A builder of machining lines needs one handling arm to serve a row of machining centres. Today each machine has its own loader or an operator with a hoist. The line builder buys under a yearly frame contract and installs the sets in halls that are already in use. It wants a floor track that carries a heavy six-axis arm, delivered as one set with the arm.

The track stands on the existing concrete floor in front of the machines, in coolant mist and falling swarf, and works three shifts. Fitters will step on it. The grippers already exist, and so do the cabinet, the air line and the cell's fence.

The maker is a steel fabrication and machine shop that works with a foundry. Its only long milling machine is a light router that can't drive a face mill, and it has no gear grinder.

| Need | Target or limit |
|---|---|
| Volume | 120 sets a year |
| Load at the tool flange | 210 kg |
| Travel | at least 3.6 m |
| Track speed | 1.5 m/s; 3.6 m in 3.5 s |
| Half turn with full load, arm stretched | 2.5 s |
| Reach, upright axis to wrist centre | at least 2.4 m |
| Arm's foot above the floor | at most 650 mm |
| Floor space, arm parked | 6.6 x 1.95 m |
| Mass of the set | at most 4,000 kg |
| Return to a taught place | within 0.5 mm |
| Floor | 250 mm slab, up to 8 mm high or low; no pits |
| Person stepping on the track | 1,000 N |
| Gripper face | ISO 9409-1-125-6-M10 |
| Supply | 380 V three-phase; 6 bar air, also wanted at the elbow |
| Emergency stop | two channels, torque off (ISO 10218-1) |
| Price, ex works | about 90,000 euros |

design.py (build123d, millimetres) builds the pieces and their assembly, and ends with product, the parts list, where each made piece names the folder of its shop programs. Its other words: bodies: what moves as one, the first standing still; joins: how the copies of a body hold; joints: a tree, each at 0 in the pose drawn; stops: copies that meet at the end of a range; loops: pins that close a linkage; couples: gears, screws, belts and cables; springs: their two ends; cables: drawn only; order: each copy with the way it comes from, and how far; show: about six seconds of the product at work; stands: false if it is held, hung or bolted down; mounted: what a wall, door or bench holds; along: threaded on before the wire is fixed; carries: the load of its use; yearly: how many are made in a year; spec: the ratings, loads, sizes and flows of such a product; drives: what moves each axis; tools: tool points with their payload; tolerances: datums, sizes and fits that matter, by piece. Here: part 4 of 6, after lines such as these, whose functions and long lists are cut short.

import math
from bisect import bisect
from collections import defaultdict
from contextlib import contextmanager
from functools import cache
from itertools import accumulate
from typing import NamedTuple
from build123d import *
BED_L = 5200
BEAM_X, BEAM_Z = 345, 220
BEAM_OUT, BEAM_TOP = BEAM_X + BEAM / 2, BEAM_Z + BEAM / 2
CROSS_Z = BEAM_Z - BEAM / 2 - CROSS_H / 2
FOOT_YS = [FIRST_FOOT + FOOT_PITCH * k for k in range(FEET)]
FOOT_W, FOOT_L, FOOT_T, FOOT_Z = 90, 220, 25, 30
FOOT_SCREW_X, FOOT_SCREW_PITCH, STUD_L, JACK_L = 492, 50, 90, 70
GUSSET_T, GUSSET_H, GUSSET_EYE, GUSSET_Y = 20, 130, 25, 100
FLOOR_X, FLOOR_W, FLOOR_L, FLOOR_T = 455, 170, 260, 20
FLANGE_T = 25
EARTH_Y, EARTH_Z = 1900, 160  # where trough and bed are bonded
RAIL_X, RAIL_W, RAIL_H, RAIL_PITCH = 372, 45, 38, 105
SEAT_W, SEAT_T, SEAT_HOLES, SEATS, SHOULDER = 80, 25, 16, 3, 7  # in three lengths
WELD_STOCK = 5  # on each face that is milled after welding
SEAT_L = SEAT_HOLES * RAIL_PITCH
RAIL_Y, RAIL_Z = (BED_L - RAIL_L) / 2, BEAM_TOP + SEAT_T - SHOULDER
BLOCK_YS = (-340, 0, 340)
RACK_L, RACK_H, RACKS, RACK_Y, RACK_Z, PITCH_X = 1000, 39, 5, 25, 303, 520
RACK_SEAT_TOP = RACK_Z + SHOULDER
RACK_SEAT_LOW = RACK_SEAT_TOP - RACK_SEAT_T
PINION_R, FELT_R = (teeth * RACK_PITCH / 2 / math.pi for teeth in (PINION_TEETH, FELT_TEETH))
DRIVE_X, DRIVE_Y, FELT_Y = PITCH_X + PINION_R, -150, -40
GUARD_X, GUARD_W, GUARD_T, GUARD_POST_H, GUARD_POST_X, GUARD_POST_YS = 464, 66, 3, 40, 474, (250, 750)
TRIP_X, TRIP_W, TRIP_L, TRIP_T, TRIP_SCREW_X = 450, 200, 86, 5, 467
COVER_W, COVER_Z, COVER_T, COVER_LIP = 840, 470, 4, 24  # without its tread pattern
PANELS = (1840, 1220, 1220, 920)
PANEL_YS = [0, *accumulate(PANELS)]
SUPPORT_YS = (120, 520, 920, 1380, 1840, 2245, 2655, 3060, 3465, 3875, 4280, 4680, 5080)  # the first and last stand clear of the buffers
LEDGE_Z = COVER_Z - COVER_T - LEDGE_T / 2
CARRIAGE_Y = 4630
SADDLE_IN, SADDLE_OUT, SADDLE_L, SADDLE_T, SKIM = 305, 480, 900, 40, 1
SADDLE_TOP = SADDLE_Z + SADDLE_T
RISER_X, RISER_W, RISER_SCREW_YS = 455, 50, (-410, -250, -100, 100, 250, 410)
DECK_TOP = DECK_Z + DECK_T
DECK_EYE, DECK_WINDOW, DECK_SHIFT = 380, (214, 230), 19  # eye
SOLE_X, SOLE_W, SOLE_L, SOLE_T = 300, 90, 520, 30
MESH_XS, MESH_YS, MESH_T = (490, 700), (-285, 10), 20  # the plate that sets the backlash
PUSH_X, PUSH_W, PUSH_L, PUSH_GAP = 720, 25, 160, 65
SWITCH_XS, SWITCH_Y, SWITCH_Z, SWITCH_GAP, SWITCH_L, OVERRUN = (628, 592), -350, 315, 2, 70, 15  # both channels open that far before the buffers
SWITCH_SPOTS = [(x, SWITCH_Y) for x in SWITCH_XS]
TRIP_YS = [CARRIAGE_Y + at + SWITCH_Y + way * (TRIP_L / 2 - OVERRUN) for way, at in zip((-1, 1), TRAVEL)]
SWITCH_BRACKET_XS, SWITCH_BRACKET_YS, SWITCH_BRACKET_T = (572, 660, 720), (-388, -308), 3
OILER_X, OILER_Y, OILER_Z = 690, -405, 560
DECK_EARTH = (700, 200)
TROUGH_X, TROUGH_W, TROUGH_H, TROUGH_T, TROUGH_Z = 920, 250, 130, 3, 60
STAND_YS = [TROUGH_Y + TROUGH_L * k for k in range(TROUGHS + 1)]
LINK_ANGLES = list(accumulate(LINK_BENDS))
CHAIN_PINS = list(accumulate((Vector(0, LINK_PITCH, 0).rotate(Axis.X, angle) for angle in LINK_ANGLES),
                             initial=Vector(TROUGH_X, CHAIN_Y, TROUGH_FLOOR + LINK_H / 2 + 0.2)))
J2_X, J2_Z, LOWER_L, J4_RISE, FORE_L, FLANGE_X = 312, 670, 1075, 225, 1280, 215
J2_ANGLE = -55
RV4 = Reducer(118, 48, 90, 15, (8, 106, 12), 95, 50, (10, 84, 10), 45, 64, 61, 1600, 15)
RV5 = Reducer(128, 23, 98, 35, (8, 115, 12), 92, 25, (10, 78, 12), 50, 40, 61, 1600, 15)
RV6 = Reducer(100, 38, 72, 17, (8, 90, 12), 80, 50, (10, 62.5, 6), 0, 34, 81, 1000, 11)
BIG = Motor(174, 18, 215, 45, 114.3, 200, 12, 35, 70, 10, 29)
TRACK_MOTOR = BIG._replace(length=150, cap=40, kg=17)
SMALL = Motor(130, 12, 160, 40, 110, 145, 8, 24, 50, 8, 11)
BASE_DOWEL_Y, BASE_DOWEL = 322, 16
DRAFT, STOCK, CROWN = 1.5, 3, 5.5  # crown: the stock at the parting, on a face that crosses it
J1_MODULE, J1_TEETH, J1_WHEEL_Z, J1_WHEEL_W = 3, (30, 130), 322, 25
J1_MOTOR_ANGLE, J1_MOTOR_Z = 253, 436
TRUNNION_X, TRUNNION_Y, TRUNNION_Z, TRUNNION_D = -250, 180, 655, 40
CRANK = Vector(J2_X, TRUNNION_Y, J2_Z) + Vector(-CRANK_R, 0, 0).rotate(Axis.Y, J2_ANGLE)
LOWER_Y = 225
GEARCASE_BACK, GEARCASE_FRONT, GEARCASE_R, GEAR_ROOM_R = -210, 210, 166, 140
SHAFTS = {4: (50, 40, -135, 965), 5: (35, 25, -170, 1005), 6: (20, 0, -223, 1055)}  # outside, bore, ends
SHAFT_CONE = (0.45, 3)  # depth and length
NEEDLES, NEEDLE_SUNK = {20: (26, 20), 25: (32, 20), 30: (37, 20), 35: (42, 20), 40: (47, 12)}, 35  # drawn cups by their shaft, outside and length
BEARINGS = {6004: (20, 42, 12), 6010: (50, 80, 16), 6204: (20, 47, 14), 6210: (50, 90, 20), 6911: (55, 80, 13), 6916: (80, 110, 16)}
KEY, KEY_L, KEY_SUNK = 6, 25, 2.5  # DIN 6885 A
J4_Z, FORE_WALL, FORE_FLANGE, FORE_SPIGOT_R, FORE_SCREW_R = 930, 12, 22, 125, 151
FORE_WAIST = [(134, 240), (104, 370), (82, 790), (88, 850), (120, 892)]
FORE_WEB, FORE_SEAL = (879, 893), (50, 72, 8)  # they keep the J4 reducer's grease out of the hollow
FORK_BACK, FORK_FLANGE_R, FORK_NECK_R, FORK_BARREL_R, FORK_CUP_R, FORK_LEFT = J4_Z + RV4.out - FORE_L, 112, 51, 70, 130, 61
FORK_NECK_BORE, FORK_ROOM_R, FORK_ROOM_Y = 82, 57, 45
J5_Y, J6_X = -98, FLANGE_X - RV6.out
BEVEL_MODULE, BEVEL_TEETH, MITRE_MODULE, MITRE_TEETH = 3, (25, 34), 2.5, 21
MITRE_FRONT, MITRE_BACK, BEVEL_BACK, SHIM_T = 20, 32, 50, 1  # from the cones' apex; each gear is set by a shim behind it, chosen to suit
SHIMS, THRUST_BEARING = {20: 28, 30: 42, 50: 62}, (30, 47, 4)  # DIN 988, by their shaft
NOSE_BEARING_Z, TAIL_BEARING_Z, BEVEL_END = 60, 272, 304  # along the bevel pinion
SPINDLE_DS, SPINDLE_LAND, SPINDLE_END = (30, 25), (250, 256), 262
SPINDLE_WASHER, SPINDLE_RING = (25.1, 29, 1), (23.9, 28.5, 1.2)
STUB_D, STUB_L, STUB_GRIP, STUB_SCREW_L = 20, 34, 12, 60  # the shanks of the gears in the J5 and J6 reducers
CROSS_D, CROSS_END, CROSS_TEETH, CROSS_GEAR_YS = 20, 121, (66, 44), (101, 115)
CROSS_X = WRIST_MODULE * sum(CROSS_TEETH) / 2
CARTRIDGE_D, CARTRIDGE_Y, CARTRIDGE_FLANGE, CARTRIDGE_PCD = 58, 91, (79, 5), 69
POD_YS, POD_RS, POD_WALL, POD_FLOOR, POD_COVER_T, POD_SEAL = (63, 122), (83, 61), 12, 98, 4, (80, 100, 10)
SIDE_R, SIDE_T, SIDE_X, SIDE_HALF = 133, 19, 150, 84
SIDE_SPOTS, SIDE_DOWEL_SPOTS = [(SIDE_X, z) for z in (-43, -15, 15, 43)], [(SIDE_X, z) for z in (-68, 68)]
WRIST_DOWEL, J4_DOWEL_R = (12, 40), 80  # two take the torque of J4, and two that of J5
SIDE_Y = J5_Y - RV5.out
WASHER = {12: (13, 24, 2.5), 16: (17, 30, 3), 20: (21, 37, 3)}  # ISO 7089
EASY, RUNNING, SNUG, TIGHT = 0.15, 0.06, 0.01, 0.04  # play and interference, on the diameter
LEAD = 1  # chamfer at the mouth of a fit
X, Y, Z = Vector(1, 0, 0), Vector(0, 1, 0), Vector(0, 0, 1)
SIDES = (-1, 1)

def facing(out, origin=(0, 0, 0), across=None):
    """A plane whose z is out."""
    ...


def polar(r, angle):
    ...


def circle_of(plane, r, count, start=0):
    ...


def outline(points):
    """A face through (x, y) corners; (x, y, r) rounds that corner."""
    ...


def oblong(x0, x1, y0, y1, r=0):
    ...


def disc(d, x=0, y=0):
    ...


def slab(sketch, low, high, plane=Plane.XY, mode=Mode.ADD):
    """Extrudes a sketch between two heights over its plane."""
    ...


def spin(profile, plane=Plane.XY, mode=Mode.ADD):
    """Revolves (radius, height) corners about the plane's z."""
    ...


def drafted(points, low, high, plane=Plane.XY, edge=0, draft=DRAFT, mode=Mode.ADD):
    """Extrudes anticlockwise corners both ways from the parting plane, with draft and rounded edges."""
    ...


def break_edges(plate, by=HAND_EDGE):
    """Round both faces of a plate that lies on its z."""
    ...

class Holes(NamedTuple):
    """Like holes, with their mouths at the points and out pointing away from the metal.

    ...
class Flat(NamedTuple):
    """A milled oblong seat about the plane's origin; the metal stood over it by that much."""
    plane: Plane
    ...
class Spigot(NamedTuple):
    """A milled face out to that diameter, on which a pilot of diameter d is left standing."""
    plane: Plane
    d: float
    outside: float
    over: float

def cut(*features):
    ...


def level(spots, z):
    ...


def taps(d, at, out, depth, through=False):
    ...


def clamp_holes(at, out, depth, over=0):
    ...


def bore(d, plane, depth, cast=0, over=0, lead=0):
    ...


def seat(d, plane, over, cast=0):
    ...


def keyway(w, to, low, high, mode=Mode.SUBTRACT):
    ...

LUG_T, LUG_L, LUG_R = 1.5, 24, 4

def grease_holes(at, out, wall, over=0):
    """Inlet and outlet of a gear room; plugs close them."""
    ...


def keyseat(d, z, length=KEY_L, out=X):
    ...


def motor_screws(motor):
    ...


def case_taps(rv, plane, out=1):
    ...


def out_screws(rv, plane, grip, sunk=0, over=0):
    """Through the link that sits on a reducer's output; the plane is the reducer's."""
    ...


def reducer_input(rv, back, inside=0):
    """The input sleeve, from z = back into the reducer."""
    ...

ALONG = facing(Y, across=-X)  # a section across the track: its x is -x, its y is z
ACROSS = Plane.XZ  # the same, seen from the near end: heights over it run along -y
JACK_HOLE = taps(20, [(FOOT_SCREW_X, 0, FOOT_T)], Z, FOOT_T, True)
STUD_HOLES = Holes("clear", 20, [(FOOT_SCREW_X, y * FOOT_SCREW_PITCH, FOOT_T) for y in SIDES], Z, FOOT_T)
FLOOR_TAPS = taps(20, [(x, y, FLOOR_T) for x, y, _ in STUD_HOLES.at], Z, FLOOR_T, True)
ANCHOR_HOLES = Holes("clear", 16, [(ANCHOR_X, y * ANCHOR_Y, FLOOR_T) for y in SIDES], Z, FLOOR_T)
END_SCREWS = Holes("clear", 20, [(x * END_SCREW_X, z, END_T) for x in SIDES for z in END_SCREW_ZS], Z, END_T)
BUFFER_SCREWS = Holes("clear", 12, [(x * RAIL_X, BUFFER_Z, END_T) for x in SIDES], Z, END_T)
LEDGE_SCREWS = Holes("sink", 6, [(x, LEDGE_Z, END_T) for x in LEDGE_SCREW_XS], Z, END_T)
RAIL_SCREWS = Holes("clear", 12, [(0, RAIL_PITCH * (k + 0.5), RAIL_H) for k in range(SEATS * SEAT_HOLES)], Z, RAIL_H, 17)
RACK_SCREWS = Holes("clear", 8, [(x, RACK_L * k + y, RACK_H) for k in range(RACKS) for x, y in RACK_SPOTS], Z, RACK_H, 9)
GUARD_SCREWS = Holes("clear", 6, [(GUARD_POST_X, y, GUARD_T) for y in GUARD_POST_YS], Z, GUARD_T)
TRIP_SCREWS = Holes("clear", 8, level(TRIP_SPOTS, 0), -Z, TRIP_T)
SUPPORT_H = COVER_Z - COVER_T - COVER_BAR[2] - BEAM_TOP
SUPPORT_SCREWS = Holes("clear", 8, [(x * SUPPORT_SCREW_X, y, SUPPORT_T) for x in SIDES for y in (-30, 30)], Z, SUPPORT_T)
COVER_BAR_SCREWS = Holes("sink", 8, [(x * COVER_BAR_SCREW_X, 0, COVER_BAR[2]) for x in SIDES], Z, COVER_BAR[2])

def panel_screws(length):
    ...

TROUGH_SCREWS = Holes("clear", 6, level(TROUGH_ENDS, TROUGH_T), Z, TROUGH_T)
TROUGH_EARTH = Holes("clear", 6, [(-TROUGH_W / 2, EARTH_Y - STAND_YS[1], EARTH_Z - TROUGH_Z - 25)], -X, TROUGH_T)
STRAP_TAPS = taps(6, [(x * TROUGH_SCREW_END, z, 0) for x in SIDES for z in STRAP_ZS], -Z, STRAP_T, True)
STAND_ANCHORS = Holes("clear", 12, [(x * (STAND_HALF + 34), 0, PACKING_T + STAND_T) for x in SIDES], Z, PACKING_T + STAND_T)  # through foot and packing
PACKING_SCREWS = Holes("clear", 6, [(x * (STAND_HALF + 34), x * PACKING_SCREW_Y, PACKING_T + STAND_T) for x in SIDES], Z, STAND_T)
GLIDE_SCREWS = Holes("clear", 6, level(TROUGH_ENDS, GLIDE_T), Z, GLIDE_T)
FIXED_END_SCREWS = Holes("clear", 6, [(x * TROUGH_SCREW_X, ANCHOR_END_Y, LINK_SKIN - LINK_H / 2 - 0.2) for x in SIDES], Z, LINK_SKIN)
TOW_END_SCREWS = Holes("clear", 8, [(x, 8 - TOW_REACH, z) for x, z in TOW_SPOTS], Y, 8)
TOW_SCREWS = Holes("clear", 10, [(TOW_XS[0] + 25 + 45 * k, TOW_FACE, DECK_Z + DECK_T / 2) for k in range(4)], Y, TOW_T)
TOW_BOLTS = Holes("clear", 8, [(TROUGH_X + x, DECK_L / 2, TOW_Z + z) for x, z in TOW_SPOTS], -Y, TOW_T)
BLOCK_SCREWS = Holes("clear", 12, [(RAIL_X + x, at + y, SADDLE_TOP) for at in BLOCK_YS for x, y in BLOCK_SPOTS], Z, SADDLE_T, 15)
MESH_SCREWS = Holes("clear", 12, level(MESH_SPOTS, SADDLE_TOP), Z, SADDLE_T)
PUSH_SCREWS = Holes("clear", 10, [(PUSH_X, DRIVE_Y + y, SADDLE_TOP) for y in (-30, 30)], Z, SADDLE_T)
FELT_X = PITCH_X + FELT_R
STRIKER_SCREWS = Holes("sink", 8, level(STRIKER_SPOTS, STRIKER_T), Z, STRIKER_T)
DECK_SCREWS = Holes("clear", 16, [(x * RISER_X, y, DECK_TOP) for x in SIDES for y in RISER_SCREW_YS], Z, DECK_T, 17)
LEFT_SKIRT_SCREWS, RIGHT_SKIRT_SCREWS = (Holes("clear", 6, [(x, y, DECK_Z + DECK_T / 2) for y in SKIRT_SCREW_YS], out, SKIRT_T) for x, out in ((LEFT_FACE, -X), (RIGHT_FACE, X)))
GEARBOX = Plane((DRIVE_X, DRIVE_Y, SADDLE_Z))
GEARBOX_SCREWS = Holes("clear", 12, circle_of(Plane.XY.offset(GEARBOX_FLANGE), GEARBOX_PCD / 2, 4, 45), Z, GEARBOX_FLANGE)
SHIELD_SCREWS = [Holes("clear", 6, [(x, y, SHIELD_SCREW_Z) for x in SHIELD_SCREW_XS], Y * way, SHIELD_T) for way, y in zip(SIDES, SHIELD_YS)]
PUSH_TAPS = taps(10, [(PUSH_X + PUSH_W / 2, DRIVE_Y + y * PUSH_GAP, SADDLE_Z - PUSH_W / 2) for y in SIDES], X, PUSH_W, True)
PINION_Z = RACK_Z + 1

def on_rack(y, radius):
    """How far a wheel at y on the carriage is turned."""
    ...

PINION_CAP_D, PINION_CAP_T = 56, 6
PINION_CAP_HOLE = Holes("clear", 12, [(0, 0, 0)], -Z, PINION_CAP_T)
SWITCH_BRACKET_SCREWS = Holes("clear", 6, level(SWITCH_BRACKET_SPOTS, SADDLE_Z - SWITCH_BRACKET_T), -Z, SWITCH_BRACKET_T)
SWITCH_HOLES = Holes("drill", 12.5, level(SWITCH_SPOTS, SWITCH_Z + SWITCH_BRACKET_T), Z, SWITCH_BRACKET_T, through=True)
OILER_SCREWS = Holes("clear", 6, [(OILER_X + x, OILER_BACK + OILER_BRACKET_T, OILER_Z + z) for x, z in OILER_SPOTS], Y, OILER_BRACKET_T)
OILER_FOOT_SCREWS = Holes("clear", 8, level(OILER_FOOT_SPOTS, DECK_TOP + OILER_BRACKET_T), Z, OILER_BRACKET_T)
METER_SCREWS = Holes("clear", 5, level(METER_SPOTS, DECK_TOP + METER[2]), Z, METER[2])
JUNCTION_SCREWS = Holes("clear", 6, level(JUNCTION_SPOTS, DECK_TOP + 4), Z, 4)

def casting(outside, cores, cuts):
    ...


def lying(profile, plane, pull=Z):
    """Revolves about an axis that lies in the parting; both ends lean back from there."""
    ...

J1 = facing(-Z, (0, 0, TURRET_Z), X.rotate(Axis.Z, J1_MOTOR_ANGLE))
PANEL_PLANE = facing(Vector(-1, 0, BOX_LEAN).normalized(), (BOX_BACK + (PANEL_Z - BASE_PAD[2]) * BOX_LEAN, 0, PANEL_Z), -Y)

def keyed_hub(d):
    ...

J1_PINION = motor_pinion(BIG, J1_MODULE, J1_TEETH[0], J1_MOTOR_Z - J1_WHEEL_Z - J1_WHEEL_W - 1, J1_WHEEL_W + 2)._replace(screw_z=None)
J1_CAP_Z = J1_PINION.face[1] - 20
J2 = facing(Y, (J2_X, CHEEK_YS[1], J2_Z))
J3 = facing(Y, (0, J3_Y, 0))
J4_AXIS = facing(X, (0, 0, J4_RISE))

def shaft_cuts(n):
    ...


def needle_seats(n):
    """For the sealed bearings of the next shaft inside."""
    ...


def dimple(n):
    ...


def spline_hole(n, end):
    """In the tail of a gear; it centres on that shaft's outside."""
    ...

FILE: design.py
def shaft_ends(n):
    """The cones that lead the rear and the front end into bearings and seals."""
    (d, _, start, end), (depth, length) = SHAFTS[n], SHAFT_CONE
    return [(d / 2 - depth, start), (d / 2, start + length)], [(d / 2, end - length), (d / 2 - depth, end)]


def make_wrist_shaft(n):
    d, inside, start, end = SHAFTS[n]
    rear, front = shaft_ends(n)
    with BuildPart() as shaft:
        spin([(inside / 2, start), *rear, *front, (inside / 2, end)])
        cut(*shaft_cuts(n), *needle_seats(n), dimple(n))
    return shaft.part


# ---- Forearm

J4, FORE_FLANGE_FACE = Plane.XY.offset(J4_Z), Plane.XY.offset(GEARCASE_FRONT + FORE_FLANGE)
FORE_SCREWS = Holes("clear", 12, circle_of(FORE_FLANGE_FACE, FORE_SCREW_R, 12, 15), Z, FORE_FLANGE)
FORE_SEAL_SEAT = bore(FORE_SEAL[1], Plane.XY.offset(FORE_WEB[1]), FORE_SEAL[2] + LEAD, 64, lead=LEAD)
FORE_WEB_SPOTS, FORE_WEB_T = circle_of(Plane.XY.offset(FORE_WEB[1]), 56, 4, 45), FORE_WEB[1] - FORE_WEB[0]
FORE_GREASE = [*(grease_holes([(side * FORE_WAIST[-1][0], 0, FORE_WEB[1] + 11)], X * side, 45) for side in SIDES), taps(10, FORE_WEB_SPOTS, Z, FORE_WEB_T, True)]
FORE_CUTS = [seat(2 * FORE_SPIGOT_R + 10, facing(-Z, (0, 0, GEARCASE_FRONT - 6)), 2, 220), Spigot(facing(-Z, (0, 0, GEARCASE_FRONT)), 2 * FORE_SPIGOT_R - EASY, 2 * GEARCASE_R + 8, 10),
             seat(2 * RV4.lip_r + 8, J4, 8, 150), bore(2 * RV4.body_r, J4, RV4.body + 1, 152), FORE_SEAL_SEAT, case_taps(RV4, J4), FORE_SCREWS, *FORE_GREASE,
             clamp_holes(circle_of(FORE_FLANGE_FACE, FORE_SCREW_R + 4, 4), Z, FORE_FLANGE + 8), clamp_holes(FORE_WEB_SPOTS, Z, FORE_WEB_T)]


@cache
def forearm_outside():
    back, flange = GEARCASE_FRONT - 6 - CROWN, GEARCASE_FRONT + FORE_FLANGE
    with BuildPart() as tube:
        add(lying([(0, back), (FORE_SPIGOT_R + STOCK, back), (GEARCASE_R + 2, GEARCASE_FRONT - 2), (GEARCASE_R + 2, flange, 3), (FORE_WAIST[0][0] + 4, flange, 3),
                   *((r, z, round_) for (r, z), round_ in zip(FORE_WAIST[1:], (300, 200, 40, 14))), (FORE_WAIST[-1][0], J4_Z + CROWN), (0, J4_Z + CROWN)], Plane.XY, Y))
    return tube.part

@cache
def forearm_core():
    with BuildPart() as core:
        spin([(0, GEARCASE_FRONT - 84), (136, GEARCASE_FRONT - 80), (136, GEARCASE_FRONT - 8), (112, GEARCASE_FRONT - 8), (112, 275, 80),
              *((r - FORE_WALL, z, 200) for r, z in FORE_WAIST[1:3]), (76, 860, 60), (76, FORE_WEB[0], 6), *((FORE_SEAL_SEAT.cast / 2, z) for z in FORE_WEB), (76, FORE_WEB[1], 4),
              (76, J4_Z + 75), (0, J4_Z + 78)])
    return core.part


def make_forearm():
    return casting(forearm_outside(), [forearm_core()], FORE_CUTS)


def make_j4_input():
    with BuildPart() as sleeve:
        reducer_input(RV4, -RV4.body, SHAFTS[4][0])
        keyway(*keyed_hub(SHAFTS[4][0])[1], -RV4.body, RV4.lip)
    return sleeve.part


# ---- Wrist

FORK_J4, J5, J6 = facing(X, (J4_Z - FORE_L, 0, 0)), facing(-Y, (0, J5_Y, 0)), facing(X, (J6_X, 0, 0))
FORK_REAR, FORK_FLANGE_T = facing(-X, (FORK_BACK, 0, 0)), 22
CARTRIDGE_SEATS = {"fork": facing(Y, (0, CARTRIDGE_Y, 0)), "head": facing(Y, (CROSS_X, CARTRIDGE_Y, 0))}
CARTRIDGE_TAPS = {body: taps(5, circle_of(plane, CARTRIDGE_PCD / 2, 4, 45), Y, 9) for body, plane in CARTRIDGE_SEATS.items()}
FORK_TRUNNION = Spigot(facing(Y, (0, FORK_LEFT, 0)), BEARINGS[6916][0], 124, CARTRIDGE_Y - FORK_LEFT + 0.5)  # it carries the head's left side
J4_OUT_SCREWS = out_screws(RV4, FORK_J4, FORK_FLANGE_T)
FORK_GREASE = [grease_holes([(0, 10, side * FORK_BARREL_R)], Z * side, FORK_BARREL_R - FORK_ROOM_R + 1) for side in SIDES]
FORK_NOSE_SEAT = Holes("drill", BEARINGS[6911][1], [(-NOSE_BEARING_Z - 22, 0, 0)], -X, 44, through=True)
FORK_CUTS = [seat(2 * FORK_FLANGE_R + 4, FORK_REAR, 8, FORK_NECK_BORE - 4), bore(BEARINGS[6210][1], FORK_REAR, -FORK_BACK - TAIL_BEARING_Z, FORK_NECK_BORE, lead=LEAD),
             J4_OUT_SCREWS, Holes("ream", WRIST_DOWEL[0], circle_of(FORK_REAR, J4_DOWEL_R, 2), -X, FORK_FLANGE_T, through=True),
             seat(2 * FORK_CUP_R + 4, J5, 8, 184), bore(2 * RV5.body_r, J5, RV5.body + 1, 188, lead=LEAD), case_taps(RV5, J5), *FORK_GREASE,
             seat(FORK_TRUNNION.d + 12, CARTRIDGE_SEATS["fork"], 5, CARTRIDGE_D - 8), FORK_TRUNNION,
             bore(CARTRIDGE_D, CARTRIDGE_SEATS["fork"], CARTRIDGE_Y - FORK_ROOM_Y + 1, CARTRIDGE_D - 2 * STOCK, lead=LEAD), CARTRIDGE_TAPS["fork"]]


@cache
def fork_outside():
    back, face, boss = FORK_BACK - CROWN, FORK_BACK + FORK_FLANGE_T, FORK_TRUNNION.d / 2 + STOCK
    with BuildPart() as fork:
        add(lying([(0, back), (FORK_FLANGE_R, back), (FORK_FLANGE_R, face - 5), (94, face), (60, face, 12), (55, -170, 200), (FORK_NECK_R, -85), (FORK_NECK_R, -30), (0, -30)], facing(X)))
        add(lying([(0, J5_Y - CROWN), (FORK_CUP_R, J5_Y - CROWN), (FORK_CUP_R, -56, 8), (FORK_BARREL_R, -40, 6), (FORK_BARREL_R, FORK_LEFT - 3, 4), (boss + 1, FORK_LEFT - 1),
                   (boss, CARTRIDGE_Y + STOCK), (0, CARTRIDGE_Y + STOCK)], facing(Y)))
        drafted([(-190, -44), (-124, -80), (-100, -80), (-100, -44)], -14, 14)  # rib between neck and cup
    return fork.part


@cache
def fork_core():
    neck, nose, cross = FORK_NECK_BORE / 2, BEARINGS[6911][1] / 2 - STOCK, CARTRIDGE_D / 2 - STOCK
    with BuildPart() as core:
        spin([(0, FORK_BACK - 62), (neck, FORK_BACK - 60), (neck, -NOSE_BEARING_Z - 22), (nose, -NOSE_BEARING_Z - 12), (nose, -30), (0, -30)], facing(X))
        spin([(0, J5_Y - 53), (94, J5_Y - 50), (94, J5_Y + RV5.body + 1), (FORK_ROOM_R, J5_Y + RV5.body + 1), (FORK_ROOM_R, FORK_ROOM_Y, 4), (cross, FORK_ROOM_Y),
              (cross, CARTRIDGE_Y + 40), (0, CARTRIDGE_Y + 42)], facing(Y))
    return core.part


def make_wrist_fork():
    return casting(fork_outside(), [fork_core()], [*FORK_CUTS, FORK_NOSE_SEAT])


POD = facing(Y, (0, POD_YS[1], 0))
POD_XS = (0, CROSS_X)
POD_SPOTS = [(x + polar(r - POD_WALL / 2, a)[0], polar(r - POD_WALL / 2, a)[1]) for x, r, angles in zip(POD_XS, POD_RS, ((65, 140, 220, 295), (65, 295))) for a in angles]
POD_BEARING_Y, NOSE_BORE, NOSE_FLOOR = CARTRIDGE_Y - BEARINGS[6916][2], 60, 98
HEAD_GREASE = [grease_holes([(x, y, side * r)], Z * side, wall) for x, y, r, wall in ((120, 0, 45.5, 16.5), (CROSS_X, POD_FLOOR + 11, POD_RS[1], POD_WALL + 1)) for side in SIDES]
HEAD_CUTS = [Flat(facing(X, (J6_X, 0, 0)), 270, 220, 8), bore(2 * RV6.body_r, J6, RV6.body + 1, lead=LEAD), bore(NOSE_BORE, J6.offset(-RV6.body - 1), J6_X - RV6.body - 1 - NOSE_FLOOR),
             case_taps(RV6, J6), *HEAD_GREASE,
             Flat(facing(Y, (42, POD_YS[1], 0)), 270, 176, CROWN + 0.5), *(bore(2 * (r - POD_WALL), facing(Y, (x, POD_YS[1], 0)), POD_YS[1] - POD_FLOOR) for x, r in zip(POD_XS, POD_RS)),
             bore(BEARINGS[6916][1] - 2 * SNUG, facing(Y, (0, POD_FLOOR, 0)), POD_FLOOR - POD_BEARING_Y, lead=LEAD), bore(POD_SEAL[1], facing(Y, (0, POD_BEARING_Y, 0)), POD_BEARING_Y - POD_YS[0] + 0.5, lead=LEAD),
             bore(CARTRIDGE_FLANGE[0] + 1, facing(Y, (CROSS_X, POD_FLOOR, 0)), POD_FLOOR - CARTRIDGE_Y), bore(CARTRIDGE_D, CARTRIDGE_SEATS["head"], CARTRIDGE_Y - 15, lead=LEAD), CARTRIDGE_TAPS["head"],
             taps(5, [POD.from_local_coords(p) for p in POD_SPOTS], Y, 12),
             Flat(facing(-Y, (SIDE_X, SIDE_Y, 0)), 50, 2 * SIDE_HALF + 12, STOCK + 2), taps(12, [(x, SIDE_Y, z) for x, z in SIDE_SPOTS], -Y, 28),
             Holes("ream", WRIST_DOWEL[0], [(x, SIDE_Y, z) for x, z in SIDE_DOWEL_SPOTS], -Y, WRIST_DOWEL[1] - SIDE_T + 2)]


@cache
def head_outside():
    front = J6_X + CROWN
    with BuildPart() as head:
        add(lying([(0, 84), (28, 84), (42, 98, 8), (46, 131, 2), (85, 136.5, 4), (104, 146, 4), (104, front), (0, front)], facing(X)))
        add(lying([(0, 4), (28, 4), (CARTRIDGE_D / 2 + 7, 10), (CARTRIDGE_D / 2 + 7, POD_YS[0] + 8), (0, POD_YS[0] + 8)], facing(Y, (CROSS_X, 0, 0))))
        for x, r in zip(POD_XS, POD_RS):
            add(lying([(0, POD_YS[0]), (r, POD_YS[0], 8), (r, POD_YS[1] + CROWN), (0, POD_YS[1] + CROWN)], facing(Y, (x, 0, 0))))
        drafted(oblong(134, front - 1, SIDE_Y - STOCK - 1, -60), -SIDE_HALF, SIDE_HALF)
    return head.part


def head_cores():
    """They leave stock in the J6 seat and in the gears' pockets."""
    with BuildPart() as nose:
        spin([(0, NOSE_FLOOR + STOCK), (26, NOSE_FLOOR + STOCK, 4), (26, J6_X - RV6.body + 2), (RV6.body_r - STOCK, J6_X - RV6.body + 2, 3), (RV6.body_r - STOCK, J6_X + 60), (0, J6_X + 62)], facing(X))
    with BuildPart() as pod:
        for x, r in zip(POD_XS, POD_RS):
            spin([(0, POD_FLOOR + STOCK), (r - POD_WALL - STOCK, POD_FLOOR + STOCK, 3), (r - POD_WALL - STOCK, POD_YS[1] + 50), (0, POD_YS[1] + 52)], facing(Y, (x, 0, 0)))
        spin([(0, 36), (CARTRIDGE_D / 2 - STOCK, 36, 6), (CARTRIDGE_D / 2 - STOCK, POD_YS[1]), (0, POD_YS[1])], facing(Y, (CROSS_X, 0, 0)))
    return nose.part, pod.part


def make_wrist_head():
    return casting(head_outside(), [], HEAD_CUTS)


def pod_cover_outline():
    return (disc(2 * POD_RS[0]) + disc(2 * POD_RS[1], CROSS_X)) & outline(oblong(-100, J6_X, -100, 100))


POD_SCREWS = Holes("clear", 5, level(POD_SPOTS, POD_COVER_T), Z, POD_COVER_T)


def make_gear_cover():
    with BuildPart() as cover:
        slab(pod_cover_outline(), 0, POD_COVER_T)
        break_edges(cover)
        cut(POD_SCREWS)
    return cover.part


SIDE_PLANE = facing(-Y, (0, SIDE_Y, 0))
J5_OUT_SCREWS = out_screws(RV5, Plane.XY.offset(-RV5.out), SIDE_T, 8)
SIDE_DOWELS = Holes("ream", WRIST_DOWEL[0], level(SIDE_DOWEL_SPOTS, SIDE_T), Z, SIDE_T, through=True)
SIDE_SCREWS = Holes("clear", 12, level(SIDE_SPOTS, SIDE_T), Z, SIDE_T, 8)
SIDE_GREASE = grease_holes([(0, 0, SIDE_T)], Z, SIDE_T - 6)
SIDE_CUTS = [bore(2 * RV5.spigot_r, facing(-Z), 6, lead=LEAD), J5_OUT_SCREWS, SIDE_SCREWS, SIDE_DOWELS, SIDE_GREASE]


def side_plate_outline():
    return disc(2 * SIDE_R) + outline([(40, -125), (J6_X, -SIDE_HALF, 8), (J6_X, SIDE_HALF, 8), (40, 125)])


def make_side_plate():
    with BuildPart() as plate:
        slab(side_plate_outline(), 0, SIDE_T)
        break_edges(plate)
        cut(*SIDE_CUTS)
    return plate.part


# Bevel gears have their apex at the origin and their hub toward +z.

def bevel_gear(hub, module, count, mate):
    """Straight teeth, one of them on +x, on the front of a revolved hub."""
    cone, pressure, toe = math.atan2(count, mate), math.radians(20), 0.72
    heel, outward = Vector(count, 0, mate) * module / 2, Vector(math.cos(cone), 0, -math.sin(cone))
    back = heel.X / math.cos(cone)

    def flank(height, side):
        roll = math.acos(min(1, back * math.cos(pressure) / (back + height)))
        half = (math.pi / 2 - 0.1) / count * math.cos(cone) + math.tan(pressure) - pressure - math.tan(roll) + roll
        return heel + outward * ((back + height) * math.cos(half) - back) + Y * side * (back + height) * math.sin(half)

    rim = [flank(h * module, side) for side in SIDES for h in (-1.4, -0.45, 0, 0.45, 0.85)[::side]]
    faces = [rim, [p * toe for p in rim], *([a, b, b * toe, a * toe] for a, b in zip(rim, rim[1:] + rim[:1]))]
    tooth = Solid(Shell([Face(Wire.make_polygon(corners)) for corners in faces])).fix()
    root = heel - outward * 1.15 * module
    spin([(root.X * (toe - 0.02), root.Z * (toe - 0.02)), (root.X * 1.01, root.Z * 1.01), *hub])
    add([Rot(0, 0, 360 * k / count) * tooth for k in range(count)])


BEVEL_FRONT = MITRE_BACK + THRUST_BEARING[2] + SHIM_T
SPINDLE_NEEDLE_ZS = (BEVEL_FRONT + 1, SPINDLE_LAND[0] - NEEDLES[SPINDLE_DS[1]][1] - 1)
SPINDLE_RING_Z = SPINDLE_LAND[1] + SPINDLE_WASHER[2] + 0.05
MITRE_BODY = [(23.5, 30), (23.5, MITRE_BACK)]
CLAMP_RING = (80, BEARINGS[6210][1] - EASY, 3)  # the J4 reducer's spigot presses it on the pinion's locating bearing


def make_bevel_pinion():
    """Its long shank runs in two bearings of the fork, and carries the mitre spindle inside."""
    nose, tail, shoulder = BEARINGS[6911][0] / 2, BEARINGS[6210][0] / 2, TAIL_BEARING_Z - SHIM_T
    (front, rear), (land, behind), minor = (NEEDLES[d][0] / 2 for d in SPINDLE_DS), SPINDLE_LAND, SHAFTS[5][0] / 2 - KEY_SUNK - EASY
    outside = [(32, 57), (32, NOSE_BEARING_Z), (nose, NOSE_BEARING_Z), (nose, NOSE_BEARING_Z + 14), (nose - 0.2, NOSE_BEARING_Z + 16), (nose - 0.2, shoulder), (tail, shoulder), (tail, BEVEL_END)]
    inside = [(minor, BEVEL_END), (minor, behind), (13, behind), (13, land), (rear, land), (rear, land - 22), (rear + 1, land - 25),
              (rear + 1, BEVEL_FRONT + 22), (front, BEVEL_FRONT + 22), (front, BEVEL_FRONT), (23.5, BEVEL_FRONT)]
    with BuildPart() as pinion:
        bevel_gear(outside + inside, BEVEL_MODULE, *BEVEL_TEETH)
        spline_hole(5, BEVEL_END)
    return pinion.part


def make_mitre_spindle():
    """One needle bearing stands right behind its teeth."""
    front, rear = (d / 2 for d in SPINDLE_DS)
    with BuildPart() as spindle:
        bevel_gear([*MITRE_BODY, (front, MITRE_BACK), (front, BEVEL_FRONT + 23), (rear, BEVEL_FRONT + 30), (rear, SPINDLE_END - 2), (rear - LEAD, SPINDLE_END),
                    (0, SPINDLE_END), (0, MITRE_FRONT), (14, MITRE_FRONT)], MITRE_MODULE, MITRE_TEETH, MITRE_TEETH)
        spin(oblong(SPINDLE_RING[0] / 2, rear + 1, SPINDLE_RING_Z, SPINDLE_RING_Z + SPINDLE_RING[2] + 0.05), mode=Mode.SUBTRACT)
        spline_hole(6, SPINDLE_END)
    return spindle.part


def stub(back):
    """The shank of a gear that is keyed into a reducer's input, and drawn against its shim by a centre screw."""
    return [(STUB_D / 2, back), (STUB_D / 2, back + STUB_L - LEAD), (STUB_D / 2 - LEAD, back + STUB_L), (0, back + STUB_L)]


def stub_cuts(back):
    return keyseat(STUB_D, back + STUB_L / 2 + 1), Holes("clear", 6, [(0, 0, back - STUB_GRIP)], -Z, STUB_GRIP + STUB_L, over=6)


def make_bevel_wheel():
    with BuildPart() as wheel:
        bevel_gear([(46, 46), (24, 47), (22, BEVEL_BACK), *stub(BEVEL_BACK), (0, 32), (30, 32)], BEVEL_MODULE, *BEVEL_TEETH[::-1])
        cut(*stub_cuts(BEVEL_BACK))
    return wheel.part


def make_mitre_gear():
    with BuildPart() as gear:
        bevel_gear([*MITRE_BODY, *stub(MITRE_BACK), (0, MITRE_FRONT), (14, MITRE_FRONT)], MITRE_MODULE, MITRE_TEETH, MITRE_TEETH)
        cut(*stub_cuts(MITRE_BACK))
    return gear.part


CROSS_SLOT = keyseat(CROSS_D, sum(CROSS_GEAR_YS) / 2, 14)


def make_spindle_ring():
    inside, outside, height = SPINDLE_RING
    with BuildPart() as ring:
        spin(oblong(inside / 2, outside / 2, 0, height))
        slab(oblong(0, outside, -1.5, 1.5), 0, height, mode=Mode.SUBTRACT)
    return ring.part


def make_mitre_shaft():
    with BuildPart() as gear:
        bevel_gear([*MITRE_BODY, (CROSS_D / 2, MITRE_BACK), (CROSS_D / 2, CROSS_END - 0.6), (CROSS_D / 2 - 0.6, CROSS_END), (0, CROSS_END), (0, MITRE_FRONT), (14, MITRE_FRONT)], MITRE_MODULE, MITRE_TEETH, MITRE_TEETH)
        cut(CROSS_SLOT)
    return gear.part


CARTRIDGE_ENDS = (MITRE_BACK + SHIM_T, CARTRIDGE_Y + CARTRIDGE_FLANGE[1])
CARTRIDGE_LAND = (CARTRIDGE_ENDS[0] + BEARINGS[6204][2], CARTRIDGE_ENDS[1] - BEARINGS[6204][2])
CARTRIDGE_BORE = 40
CARTRIDGE_OUTSIDE = [(CARTRIDGE_D / 2 - LEAD, CARTRIDGE_ENDS[0]), (CARTRIDGE_D / 2 - SNUG, CARTRIDGE_ENDS[0] + 2 * LEAD), (CARTRIDGE_D / 2 - SNUG, CARTRIDGE_Y),
                     (CARTRIDGE_FLANGE[0] / 2, CARTRIDGE_Y), (CARTRIDGE_FLANGE[0] / 2, CARTRIDGE_ENDS[1])]
CARTRIDGE_BORES = [[(BEARINGS[6204][1] / 2 + LEAD, end), (BEARINGS[6204][1] / 2, end - way * LEAD), (BEARINGS[6204][1] / 2, land), (CARTRIDGE_BORE / 2, land)]
                   for way, end, land in zip(SIDES, CARTRIDGE_ENDS, CARTRIDGE_LAND)]
CARTRIDGE_SCREWS = Holes("clear", 5, circle_of(Plane.XY.offset(CARTRIDGE_ENDS[1]), CARTRIDGE_PCD / 2, 4, 45), Z, CARTRIDGE_FLANGE[1])


def make_bearing_cartridge():
    """A cross shaft's two bearings stand against the ends of its land."""
    with BuildPart() as cartridge:
        spin(CARTRIDGE_OUTSIDE + CARTRIDGE_BORES[1] + CARTRIDGE_BORES[0][::-1])
        cut(CARTRIDGE_SCREWS)
    return cartridge.part


STUB_BACKS = {RV5: J5_Y + BEVEL_BACK + SHIM_T, RV6: CROSS_X - J6_X + MITRE_BACK + SHIM_T}
STUB_TAPS = {rv: taps(6, [(0, 0, back + STUB_L + 1)], -Z, 14) for rv, back in STUB_BACKS.items()}


def make_stub_input(rv):
    ends = STUB_BACKS[rv], STUB_BACKS[rv] + STUB_L + 1
    with BuildPart() as shaft:
        reducer_input(rv, ends[0])
        slab(disc(STUB_D), *ends, mode=Mode.SUBTRACT)
        keyway(*keyed_hub(STUB_D)[1], *ends)
        cut(STUB_TAPS[rv])
    return shaft.part


# ======== Assembly: the place and the body of every copy, in the order of fitting
# Screws are of class 10.9, and 12.9 at the reducers; those that ride on the carriage are set with thread locker.
# Flanges and screws that close a gear room get liquid gasket, which has no piece here

PLACES, BODIES, JOINS, ORDER, STANDARD = defaultdict(list), defaultdict(list, frame=[]), [], [], {}
BENCHES = [ORDER]
STANDARD_NAMES = {"ISO4762": "Cap screw", "ISO7380": "Button screw", "ISO10642": "Countersunk screw", "ISO4017": "Hexagon bolt", "ISO4026": "Set screw",
                  "ROD": "Stud", "ISO4032": "Nut", "ISO7040": "Lock nut", "ISO4035": "Thin nut", "ISO7089": "Washer", "ISO2338": "Dowel"}


def copies(name, body, *places):
    names = [f"{name}-{len(PLACES[name]) + k + 1}" for k in range(len(places))]
    PLACES[name] += places
    BODIES[body] += names
    return names


def put(names, way, travel):
    BENCHES[-1].append({"put": list(names), "from": tuple(way), "travel": travel})


def lead_in(names, *moves):
    """By several straight moves, told from the place outward."""
    BENCHES[-1].append({"put": names, "path": [tuple(move) for move in moves]})


def heading(place, way):
    """A direction of the place's own frame, in the product's."""
    return tuple(round(c, 6) + 0.0 for c in Plane(place).from_local_coords(way) - place.position)


def join(names, others, how):
    JOINS.extend([name, other, how] for name in names for other in others)


def fit(name, body, places, way=Z, travel=300, **joins):
    """Copies go on one by one, each from that way of its own frame."""
    places = places if isinstance(places, list) else [places]
    names = copies(name, body, *places)
    for copy, place in zip(names, places):
        put([copy], heading(place, way), travel)
    for how, others in joins.items():
        join(names, others, how)
    return names


def fit_unit(place, way, travel, *parts):
    """The parts of a bought unit go on together: (name, body), and a place where it isn't the unit's."""
    names = [copies(name, body, *(own or [place]))[0] for name, body, *own in parts]
    put(names, heading(place, way), travel)
    return names


@contextmanager
def group(name, *moves):
    """What is built aside, and then put in as one."""
    BENCHES.append([])
    yield
    ORDER.append({"group": name, "steps": BENCHES.pop()})
    lead_in([f"@{name}"], *moves)


def standard(norm, size, body, seats, travel, sideways=None):
    """Those that go in the same way do so in one step; under an overhang they come in from the side, toward the place that sideways names."""
    name = f"{STANDARD_NAMES[norm]} {size}"
    STANDARD[name] = {"bought": f"{norm} {size}", "finish": "blackened steel" if norm in ("ISO4762", "ISO4017", "ISO4026", "ISO4032", "ROD") else "zinc steel"}
    names, ways = copies(name, body, *seats), [(heading(at, Z), sideways and math.copysign(120, at.position.X - sideways.position.X)) for at in seats]
    for way, side in dict.fromkeys(ways):
        alike = [copy for copy, own in zip(names, ways) if own == (way, side)]
        lead_in(alike, Vector(way) * travel, X * side) if side else put(alike, way, travel)
    return names


def seats_of(holes, frames, lift=0):
    return [at for frame in (frames if isinstance(frames, list) else [frames]) for at in holes.seats(frame, lift)]


def screws(body, holes, length, frames, norm="ISO4762", lift=0, sideways=None):
    return standard(norm, f"M{holes.d}x{length}", body, seats_of(holes, frames, lift), length + 25, sideways)


def washers(body, holes, frames, sideways=None):
    standard("ISO7089", f"M{holes.d}", body, seats_of(holes, frames), 70, sideways)
    return WASHER[holes.d][2]


def nuts(body, holes, frames, lift=0, sideways=None):
    return standard("ISO4032", f"M{holes.d}", body, seats_of(holes, frames, lift), 70, sideways)


def anchor(holes, frames):
    names = copies(f"Anchor M{holes.d}", "frame", *seats_of(holes, frames, -holes.depth))
    put(names, Z, 80)
    return names


def turn(angle):
    return Rot(0, 0, angle)


def both(y=0, place=Location()):
    return [Pos(0, y, 0) * turn(angle) * place for angle in (0, 180)]


def fit_motor(name, motor, plane, body, rotor_body, angle=0, pinion=None, gear=None, travel=200):
    """The rotor stands turned by the angle; a pinion goes on its shaft beforehand."""
    place, size = plane.location if isinstance(plane, Plane) else plane, {TRACK_MOTOR: "Track", BIG: "Axis", SMALL: "Wrist"}[motor]
    parts = [(f"{size} motor stator", body), (f"{size} motor encoder", body), (f"{size} motor rotor", rotor_body, place * turn(angle))]
    if pinion:
        with group(name, Vector(heading(place, -Z)) * travel):
            unit = fit_unit(place, -Z, travel, *parts)
            fit(pinion, rotor_body, place * turn(angle), Z, 100)
            if gear is J1_PINION:
                cap = place * Pos(0, 0, J1_CAP_Z + PINION_CAP_T) * Rot(180, 0, 0)
                fit("Pinion cap", rotor_body, cap, -Z, 50)
                screws(rotor_body, PINION_CAP_HOLE, 55, cap)
            else:
                standard("ISO4026", "M6x8", rotor_body, [place * turn(angle) * gear.set_screw_seat()], 30)
    else:
        unit = fit_unit(place, -Z, travel, *parts)
    screws(body, motor_screws(motor), 25 if motor is SMALL else 35, place)
    return unit[::2]


def fit_bearing(size, place, outer, inner, way, housing=(), shaft=(), travel=150):
    """A ring is pressed where its seat is named; the other slides."""
    rings = fit_unit(place, way, travel, (f"Bearing {size} outer ring", outer), (f"Bearing {size} inner ring", inner))
    join(rings[:1], housing, "press")
    join(rings[1:], shaft, "press")


def plugs(body, frame, *holes):
    for each in holes:
        screws(body, each, 12, frame, "ISO4026")


def earth(body, seat):
    """A lug on a spot that is left bare of paint."""
    fit("Earth lug", body, seat, Z, 30)
    standard("ISO4762", "M6x12", body, [seat * Pos(0, 0, LUG_T)], 40)


def key_in(slot, place):
    return place * slot.plane.location * turn(90)


# ---- Bed. Its frame is MAG welded in a jig and stress relieved; then the seats are milled and all is painted.

HOME = Location()
ENDS = [HOME, Pos(0, BED_L, 0) * turn(180)]
END_PLATES = [end * ACROSS.location for end in ENDS]
FEET_AT = [place for y in FOOT_YS for place in both(y)]
FOOT_PLATES = [place * Pos(0, 0, FOOT_Z) for place in FEET_AT]

floor_plates = copies("Floor plate", "frame", *FEET_AT)
put(floor_plates, Z, 50)
anchors = anchor(ANCHOR_HOLES, FEET_AT)
screws("frame", FLOOR_TAPS, STUD_L, FEET_AT, "ROD", STUD_L - FLOOR_T)
with group("bed", Z * 200):
    beams = fit("Drive side beam", "frame", Pos(BEAM_X, 0, BEAM_Z)) + fit("Free side beam", "frame", Pos(-BEAM_X, 0, BEAM_Z))
    cross_tubes = fit("Cross tube", "frame", [Pos(0, y, CROSS_Z) for y in FOOT_YS], -Z, weld=beams)
    for k, place in enumerate(FOOT_PLATES):
        foot = fit("Foot", "frame", place, X, weld=[cross_tubes[k // 2]])
        fit("Gusset", "frame", [place * Pos(BEAM_OUT, y * GUSSET_Y + GUSSET_T / 2, FOOT_T) * ACROSS.location for y in SIDES], X, weld=foot + [beams[k % 2]])
    for end, (right, left) in zip(ENDS, (beams, beams[::-1])):
        fit("End flange", "frame", end * Pos(0, FLANGE_T, 0) * ACROSS.location, Z, weld=[right])
        fit("End flange", "frame", end * ALONG.location, -Z, weld=[left])
    for end, beam in zip(ENDS, beams):
        fit("Rail seat", "frame", [end * Pos(RAIL_X, RAIL_Y + SEAT_L * (k + 0.5), BEAM_TOP) for k in range(SEATS)], weld=[beam])
    RACKS_AT = [Pos(0, RACK_Y + RACK_L * k, 0) for k in range(RACKS)]
    fit("Rack seat", "frame", RACKS_AT, X, weld=beams[:1])
    screws("frame", JACK_HOLE, JACK_L, FOOT_PLATES, "ISO4017", JACK_L + FLOOR_T - FOOT_Z - FOOT_T, HOME)
nuts("frame", STUD_HOLES, FOOT_PLATES, washers("frame", STUD_HOLES, FOOT_PLATES, HOME), HOME)

RAILS_AT = [end * Pos(RAIL_X, RAIL_Y, RAIL_Z) for end in ENDS]
fit("Rail", "frame", RAILS_AT, Z, 100)
screws("frame", RAIL_SCREWS, 35, RAILS_AT)
fit("Rack", "frame", Pos(0, RACK_Y, RACK_Z), X, 100)
screws("frame", RACK_SCREWS, 45, Pos(0, RACK_Y, RACK_Z))
fit("Guard post", "frame", [at * Pos(GUARD_POST_X, y, RACK_SEAT_TOP) for at in RACKS_AT for y in GUARD_POST_YS], Z, 100)
GUARDS_AT = [at * Pos(0, 0, RACK_SEAT_TOP + GUARD_POST_H) for at in RACKS_AT]
fit("Rack guard", "frame", GUARDS_AT, Z, 100)
screws("frame", GUARD_SCREWS, 55, GUARDS_AT, "ISO7380")
TRIPS_AT = [Pos(0, y, RACK_SEAT_LOW - TRIP_T) for y in TRIP_YS]
fit("Trip plate", "frame", TRIPS_AT, X)
screws("frame", TRIP_SCREWS, 16, TRIPS_AT)
SUPPORTS_AT = [Pos(0, y, BEAM_TOP) for y in SUPPORT_YS]
fit("Cover support", "frame", SUPPORTS_AT, Z, 200)
screws("frame", SUPPORT_SCREWS, 16, SUPPORTS_AT)

# ---- Carriage, with the drive hung under its shelf

CARRIAGE = Pos(0, CARRIAGE_Y, 0)
GEARBOX_AT = CARRIAGE * GEARBOX.location
PINION_TURN = on_rack(DRIVE_Y, PINION_R)
PINION_AT = CARRIAGE * Pos(DRIVE_X, DRIVE_Y, PINION_Z) * turn(PINION_TURN)
FELT_AT = CARRIAGE * Pos(FELT_X, FELT_Y, PINION_Z)
SADDLES_AT = both(CARRIAGE_Y)

fit("Guide block", "carriage", [CARRIAGE * Pos(x * RAIL_X, y, RAIL_Z) for x in SIDES for y in BLOCK_YS], Y, 1100)
fit("Saddle", "carriage", SADDLES_AT[1], Z, 100)
with group("drive", X * 400):
    fit("Drive saddle", "carriage", CARRIAGE)
    fit("Mesh plate", "carriage", CARRIAGE, -Z, 50)
    screws("carriage", MESH_SCREWS, 60, CARRIAGE, "ISO4017", washers("carriage", MESH_SCREWS, CARRIAGE))
    fit_unit(GEARBOX_AT, Z, 150, ("Gearbox case", "carriage"), ("Gearbox output", "pinion", GEARBOX_AT * turn(PINION_TURN)), ("Gearbox input", "track rotor"))
    screws("carriage", GEARBOX_SCREWS, 40, GEARBOX_AT, sideways=GEARBOX_AT)
    fit("Track pinion", "pinion", PINION_AT, -Z, 100)
    fit("Pinion cap", "pinion", PINION_AT * Pos(0, 0, -PINION_CAP_T), -Z, 50)
    screws("pinion", PINION_CAP_HOLE, 30, PINION_AT * Pos(0, 0, -PINION_CAP_T))
    fit_unit(FELT_AT, -Z, 120, ("Felt wheel axle", "carriage"), ("Felt wheel", "felt wheel", FELT_AT * turn(on_rack(FELT_Y, FELT_R))))
    fit("Push block", "carriage", CARRIAGE, -Z, 150)
    screws("carriage", PUSH_SCREWS, 60, CARRIAGE)
    nuts("carriage", PUSH_TAPS, CARRIAGE)
    screws("carriage", PUSH_TAPS, 45, CARRIAGE, "ISO4017", 45 + MESH_XS[1] - PUSH_X - PUSH_W / 2)
    fit("Pinion guard", "carriage", CARRIAGE, -Z, 150)
    for holes in SHIELD_SCREWS:
        screws("carriage", holes, 12, CARRIAGE, "ISO7380")
    with group("switches", -Z * 150):
        fit("Switch bracket", "carriage", CARRIAGE)
        fit("Limit switch", "carriage", [CARRIAGE * Pos(x, y, RACK_SEAT_LOW + SWITCH_GAP) for x, y in SWITCH_SPOTS], Z, 100)
        standard("ISO4035", "M12x1", "carriage", SWITCH_HOLES.seats(CARRIAGE) + [at * Pos(0, 0, -SWITCH_BRACKET_T) * Rot(180, 0, 0) for at in SWITCH_HOLES.seats(CARRIAGE)], 60)
    screws("carriage", SWITCH_BRACKET_SCREWS, 12, CARRIAGE)
screws("carriage", BLOCK_SCREWS, 40, SADDLES_AT)
STRIKERS_AT = [at * Pos(x * RAIL_X, -SADDLE_L / 2, 0) * ACROSS.location for at in SADDLES_AT for x in SIDES]
fit("Striker", "carriage", STRIKERS_AT, Z, 30)
screws("carriage", STRIKER_SCREWS, 30, STRIKERS_AT, "ISO10642")

# ---- Ends and cover

for end, plate in zip(ENDS, END_PLATES):
    with group(f"end {1 + (end is not HOME)}", Vector(heading(plate, Z)) * 150):
        fit("End plate", "frame", plate)
        fit("Cover ledge", "frame", end * Pos(0, 0, LEDGE_Z), Y, 100)
        screws("frame", LEDGE_SCREWS, 30, plate, "ISO10642")
        fit("Buffer", "frame", [plate * Pos(x, y, 0) for x, y, _ in BUFFER_SCREWS.at], -Z, 100)
        screws("frame", BUFFER_SCREWS, 35, plate, "ISO4017")
    screws("frame", END_SCREWS, 40, plate)
BARS_AT = [at * Pos(0, 0, SUPPORT_H) for at in SUPPORTS_AT]
fit("Cover bar", "frame", BARS_AT, Z, 300)
screws("frame", COVER_BAR_SCREWS, 20, BARS_AT, "ISO10642")
for y, length in zip(PANEL_YS, PANELS):
    fit(f"Cover panel {length}", "frame", Pos(0, y, COVER_Z), Z, 300)
    screws("frame", panel_screws(length), 10, Pos(0, y, COVER_Z), "ISO10642")

# ---- Deck, and what it carries

RISERS_AT = both(CARRIAGE_Y, Pos(RISER_X, 0, SADDLE_TOP - SKIM))
SOLES_AT = both(CARRIAGE_Y, Pos(SOLE_X, 0, DECK_TOP))
OILER_AT = CARRIAGE * Pos(OILER_X, OILER_Y, OILER_Z)

fit("Riser", "carriage", RISERS_AT, Z, 300)
with group("deck", Z * (WELD_STOCK + 1), X * -DECK_SHIFT, Z * 300):
    deck = fit("Deck", "carriage", CARRIAGE)
    for at in SOLES_AT:
        sole = fit("Sole", "carriage", at, weld=deck)
        join(standard("ISO2338", f"{BASE_DOWEL}x50", "carriage", [at * Pos(BASE_DOWEL_Y - SOLE_X, 0, 2)], 60), sole, "press")
screws("carriage", DECK_SCREWS, 130, CARRIAGE)
fit("Left skirt", "carriage", CARRIAGE, -X, 150)
fit("Right skirt", "carriage", CARRIAGE, X, 150)
for holes in (LEFT_SKIRT_SCREWS, RIGHT_SKIRT_SCREWS):
    screws("carriage", holes, 12, CARRIAGE, "ISO7380")
with group("lubricator", Z * 400):
    fit_unit(OILER_AT, Z, 300, *((f"Lubricator {part}", "carriage") for part in ("tank", "pump", "gauge", "cap")))
    fit("Lubricator bracket", "carriage", CARRIAGE, Y, 100)
    screws("carriage", OILER_SCREWS, 12, CARRIAGE)
screws("carriage", OILER_FOOT_SCREWS, 16, CARRIAGE)
fit("Metering block", "carriage", CARRIAGE)
screws("carriage", METER_SCREWS, 35, CARRIAGE)
fit_unit(CARRIAGE, Z, 300, ("Junction box", "carriage"), ("Junction box lid", "carriage"))
screws("carriage", JUNCTION_SCREWS, 16, CARRIAGE)
fit("Chain bracket", "carriage", CARRIAGE, Y, 100)
screws("carriage", TOW_SCREWS, 20, CARRIAGE)
DECK_LUG = CARRIAGE * Pos(*DECK_EARTH, DECK_TOP)
earth("carriage", DECK_LUG)

# ---- Trough and chain

STANDS_AT = [Pos(TROUGH_X, y, 0) for y in STAND_YS]
TROUGHS_AT = [at * Pos(0, 0, TROUGH_Z) for at in STANDS_AT[:-1]]
LINKS_AT = [Pos(pin) * Rot(angle, 0, 0) for pin, angle in zip(CHAIN_PINS, LINK_ANGLES)]

fit("Stand packing", "frame", [at * turn(angle) for at in STANDS_AT for angle in (0, 180)], Z, 100)
fit("Trough stand", "frame", STANDS_AT, X, 400)
screws("frame", PACKING_SCREWS, 12, STANDS_AT, "ISO7380")
anchors += anchor(STAND_ANCHORS, STANDS_AT)
fit("Trough", "frame", TROUGHS_AT, X, 400)
STRAPS_AT = [at * turn(angle) * facing(X, (TROUGH_W / 2, 0, 0)).location for at in TROUGHS_AT[1:] for angle in (0, 180)]
fit("Trough strap", "frame", STRAPS_AT, Z, 40)
screws("frame", STRAP_TAPS, 10, STRAPS_AT, "ISO7380", TROUGH_T)
fit("Glide bar", "frame", TROUGHS_AT[0] * Pos(0, 0, TROUGH_T), Z, 200)
screws("frame", GLIDE_SCREWS, 12, TROUGHS_AT[0] * Pos(0, 0, TROUGH_T), "ISO7380")
screws("frame", TROUGH_SCREWS._replace(at=TROUGH_SCREWS.at[2:]), 10, TROUGHS_AT[1], "ISO7380")
screws("frame", TROUGH_SCREWS, 10, TROUGHS_AT[2:], "ISO7380")
BED_LUG = facing(X, (BEAM_OUT, EARTH_Y, EARTH_Z), -Z).location
TROUGH_LUGS = [TROUGHS_AT[1] * facing(out, Vector(TROUGH_EARTH.at[0]) + X * inset, way).location for out, inset, way in ((X, TROUGH_T, -Y), (-X, 0, -Z))]
earth("frame", BED_LUG)
fit("Earth lug", "frame", TROUGH_LUGS, Z, 30)
standard("ISO7380", "M6x16", "frame", [TROUGH_LUGS[0] * Pos(0, 0, LUG_T)], 40)
standard("ISO7040", "M6", "frame", [TROUGH_LUGS[1] * Pos(0, 0, LUG_T)], 40)
fit("Chain fixed end", "frame", Pos(CHAIN_PINS[0]), Z, 200)
screws("frame", FIXED_END_SCREWS, 16, Pos(CHAIN_PINS[0]), "ISO7380")
fit("Chain moving end", "carriage", Pos(CHAIN_PINS[-1]), Y, 100)
screws("carriage", TOW_END_SCREWS, 25, Pos(CHAIN_PINS[-1]))
standard("ISO7040", "M8", "carriage", TOW_BOLTS.seats(CARRIAGE), 40)
for k, at in enumerate(LINKS_AT):  # each link's cheeks are sprung over the pins of the last
    ORDER.append({"put": copies("Chain link", f"link {k + 1}", at), "in_place": "opened"})

# ---- Arm

ARM = CARRIAGE * Pos(0, 0, DECK_TOP + SOLE_T) * turn(-90)
AHEAD, LEFT = -Y, X
LOWER = ARM * Plane((J2_X, LOWER_Y, J2_Z), x_dir=Z.rotate(Axis.Y, J2_ANGLE), z_dir=Y).location
ELBOW = ARM * Pos(Vector(J2_X, 0, J2_Z) + (Z * LOWER_L).rotate(Axis.Y, J2_ANGLE))
FOREARM = ELBOW * J4_AXIS.location
WRIST = ELBOW * Pos(FORE_L, 0, J4_RISE)
ROD_WAY = (CRANK - Vector(TRUNNION_X, TRUNNION_Y, TRUNNION_Z)).normalized()
BALANCER = ARM * Plane((TRUNNION_X, TRUNNION_Y, TRUNNION_Z), x_dir=ROD_WAY, z_dir=ROD_WAY.cross(Y)).location
J1_AT, J2_AT, J3_AT, J4_AT, J5_AT, J6_AT = ARM * J1.location, ARM * J2.location, ELBOW * J3.location, FOREARM * J4.location, WRIST * J5.location, WRIST * J6.location
J1_WHEEL_AT = ARM * Pos(0, 0, J1_WHEEL_Z) * turn(J1_MOTOR_ANGLE)
PANEL_AT = ARM * PANEL_PLANE.location


def along_rod(x):
    return BALANCER * facing(X, (x, 0, 0)).location
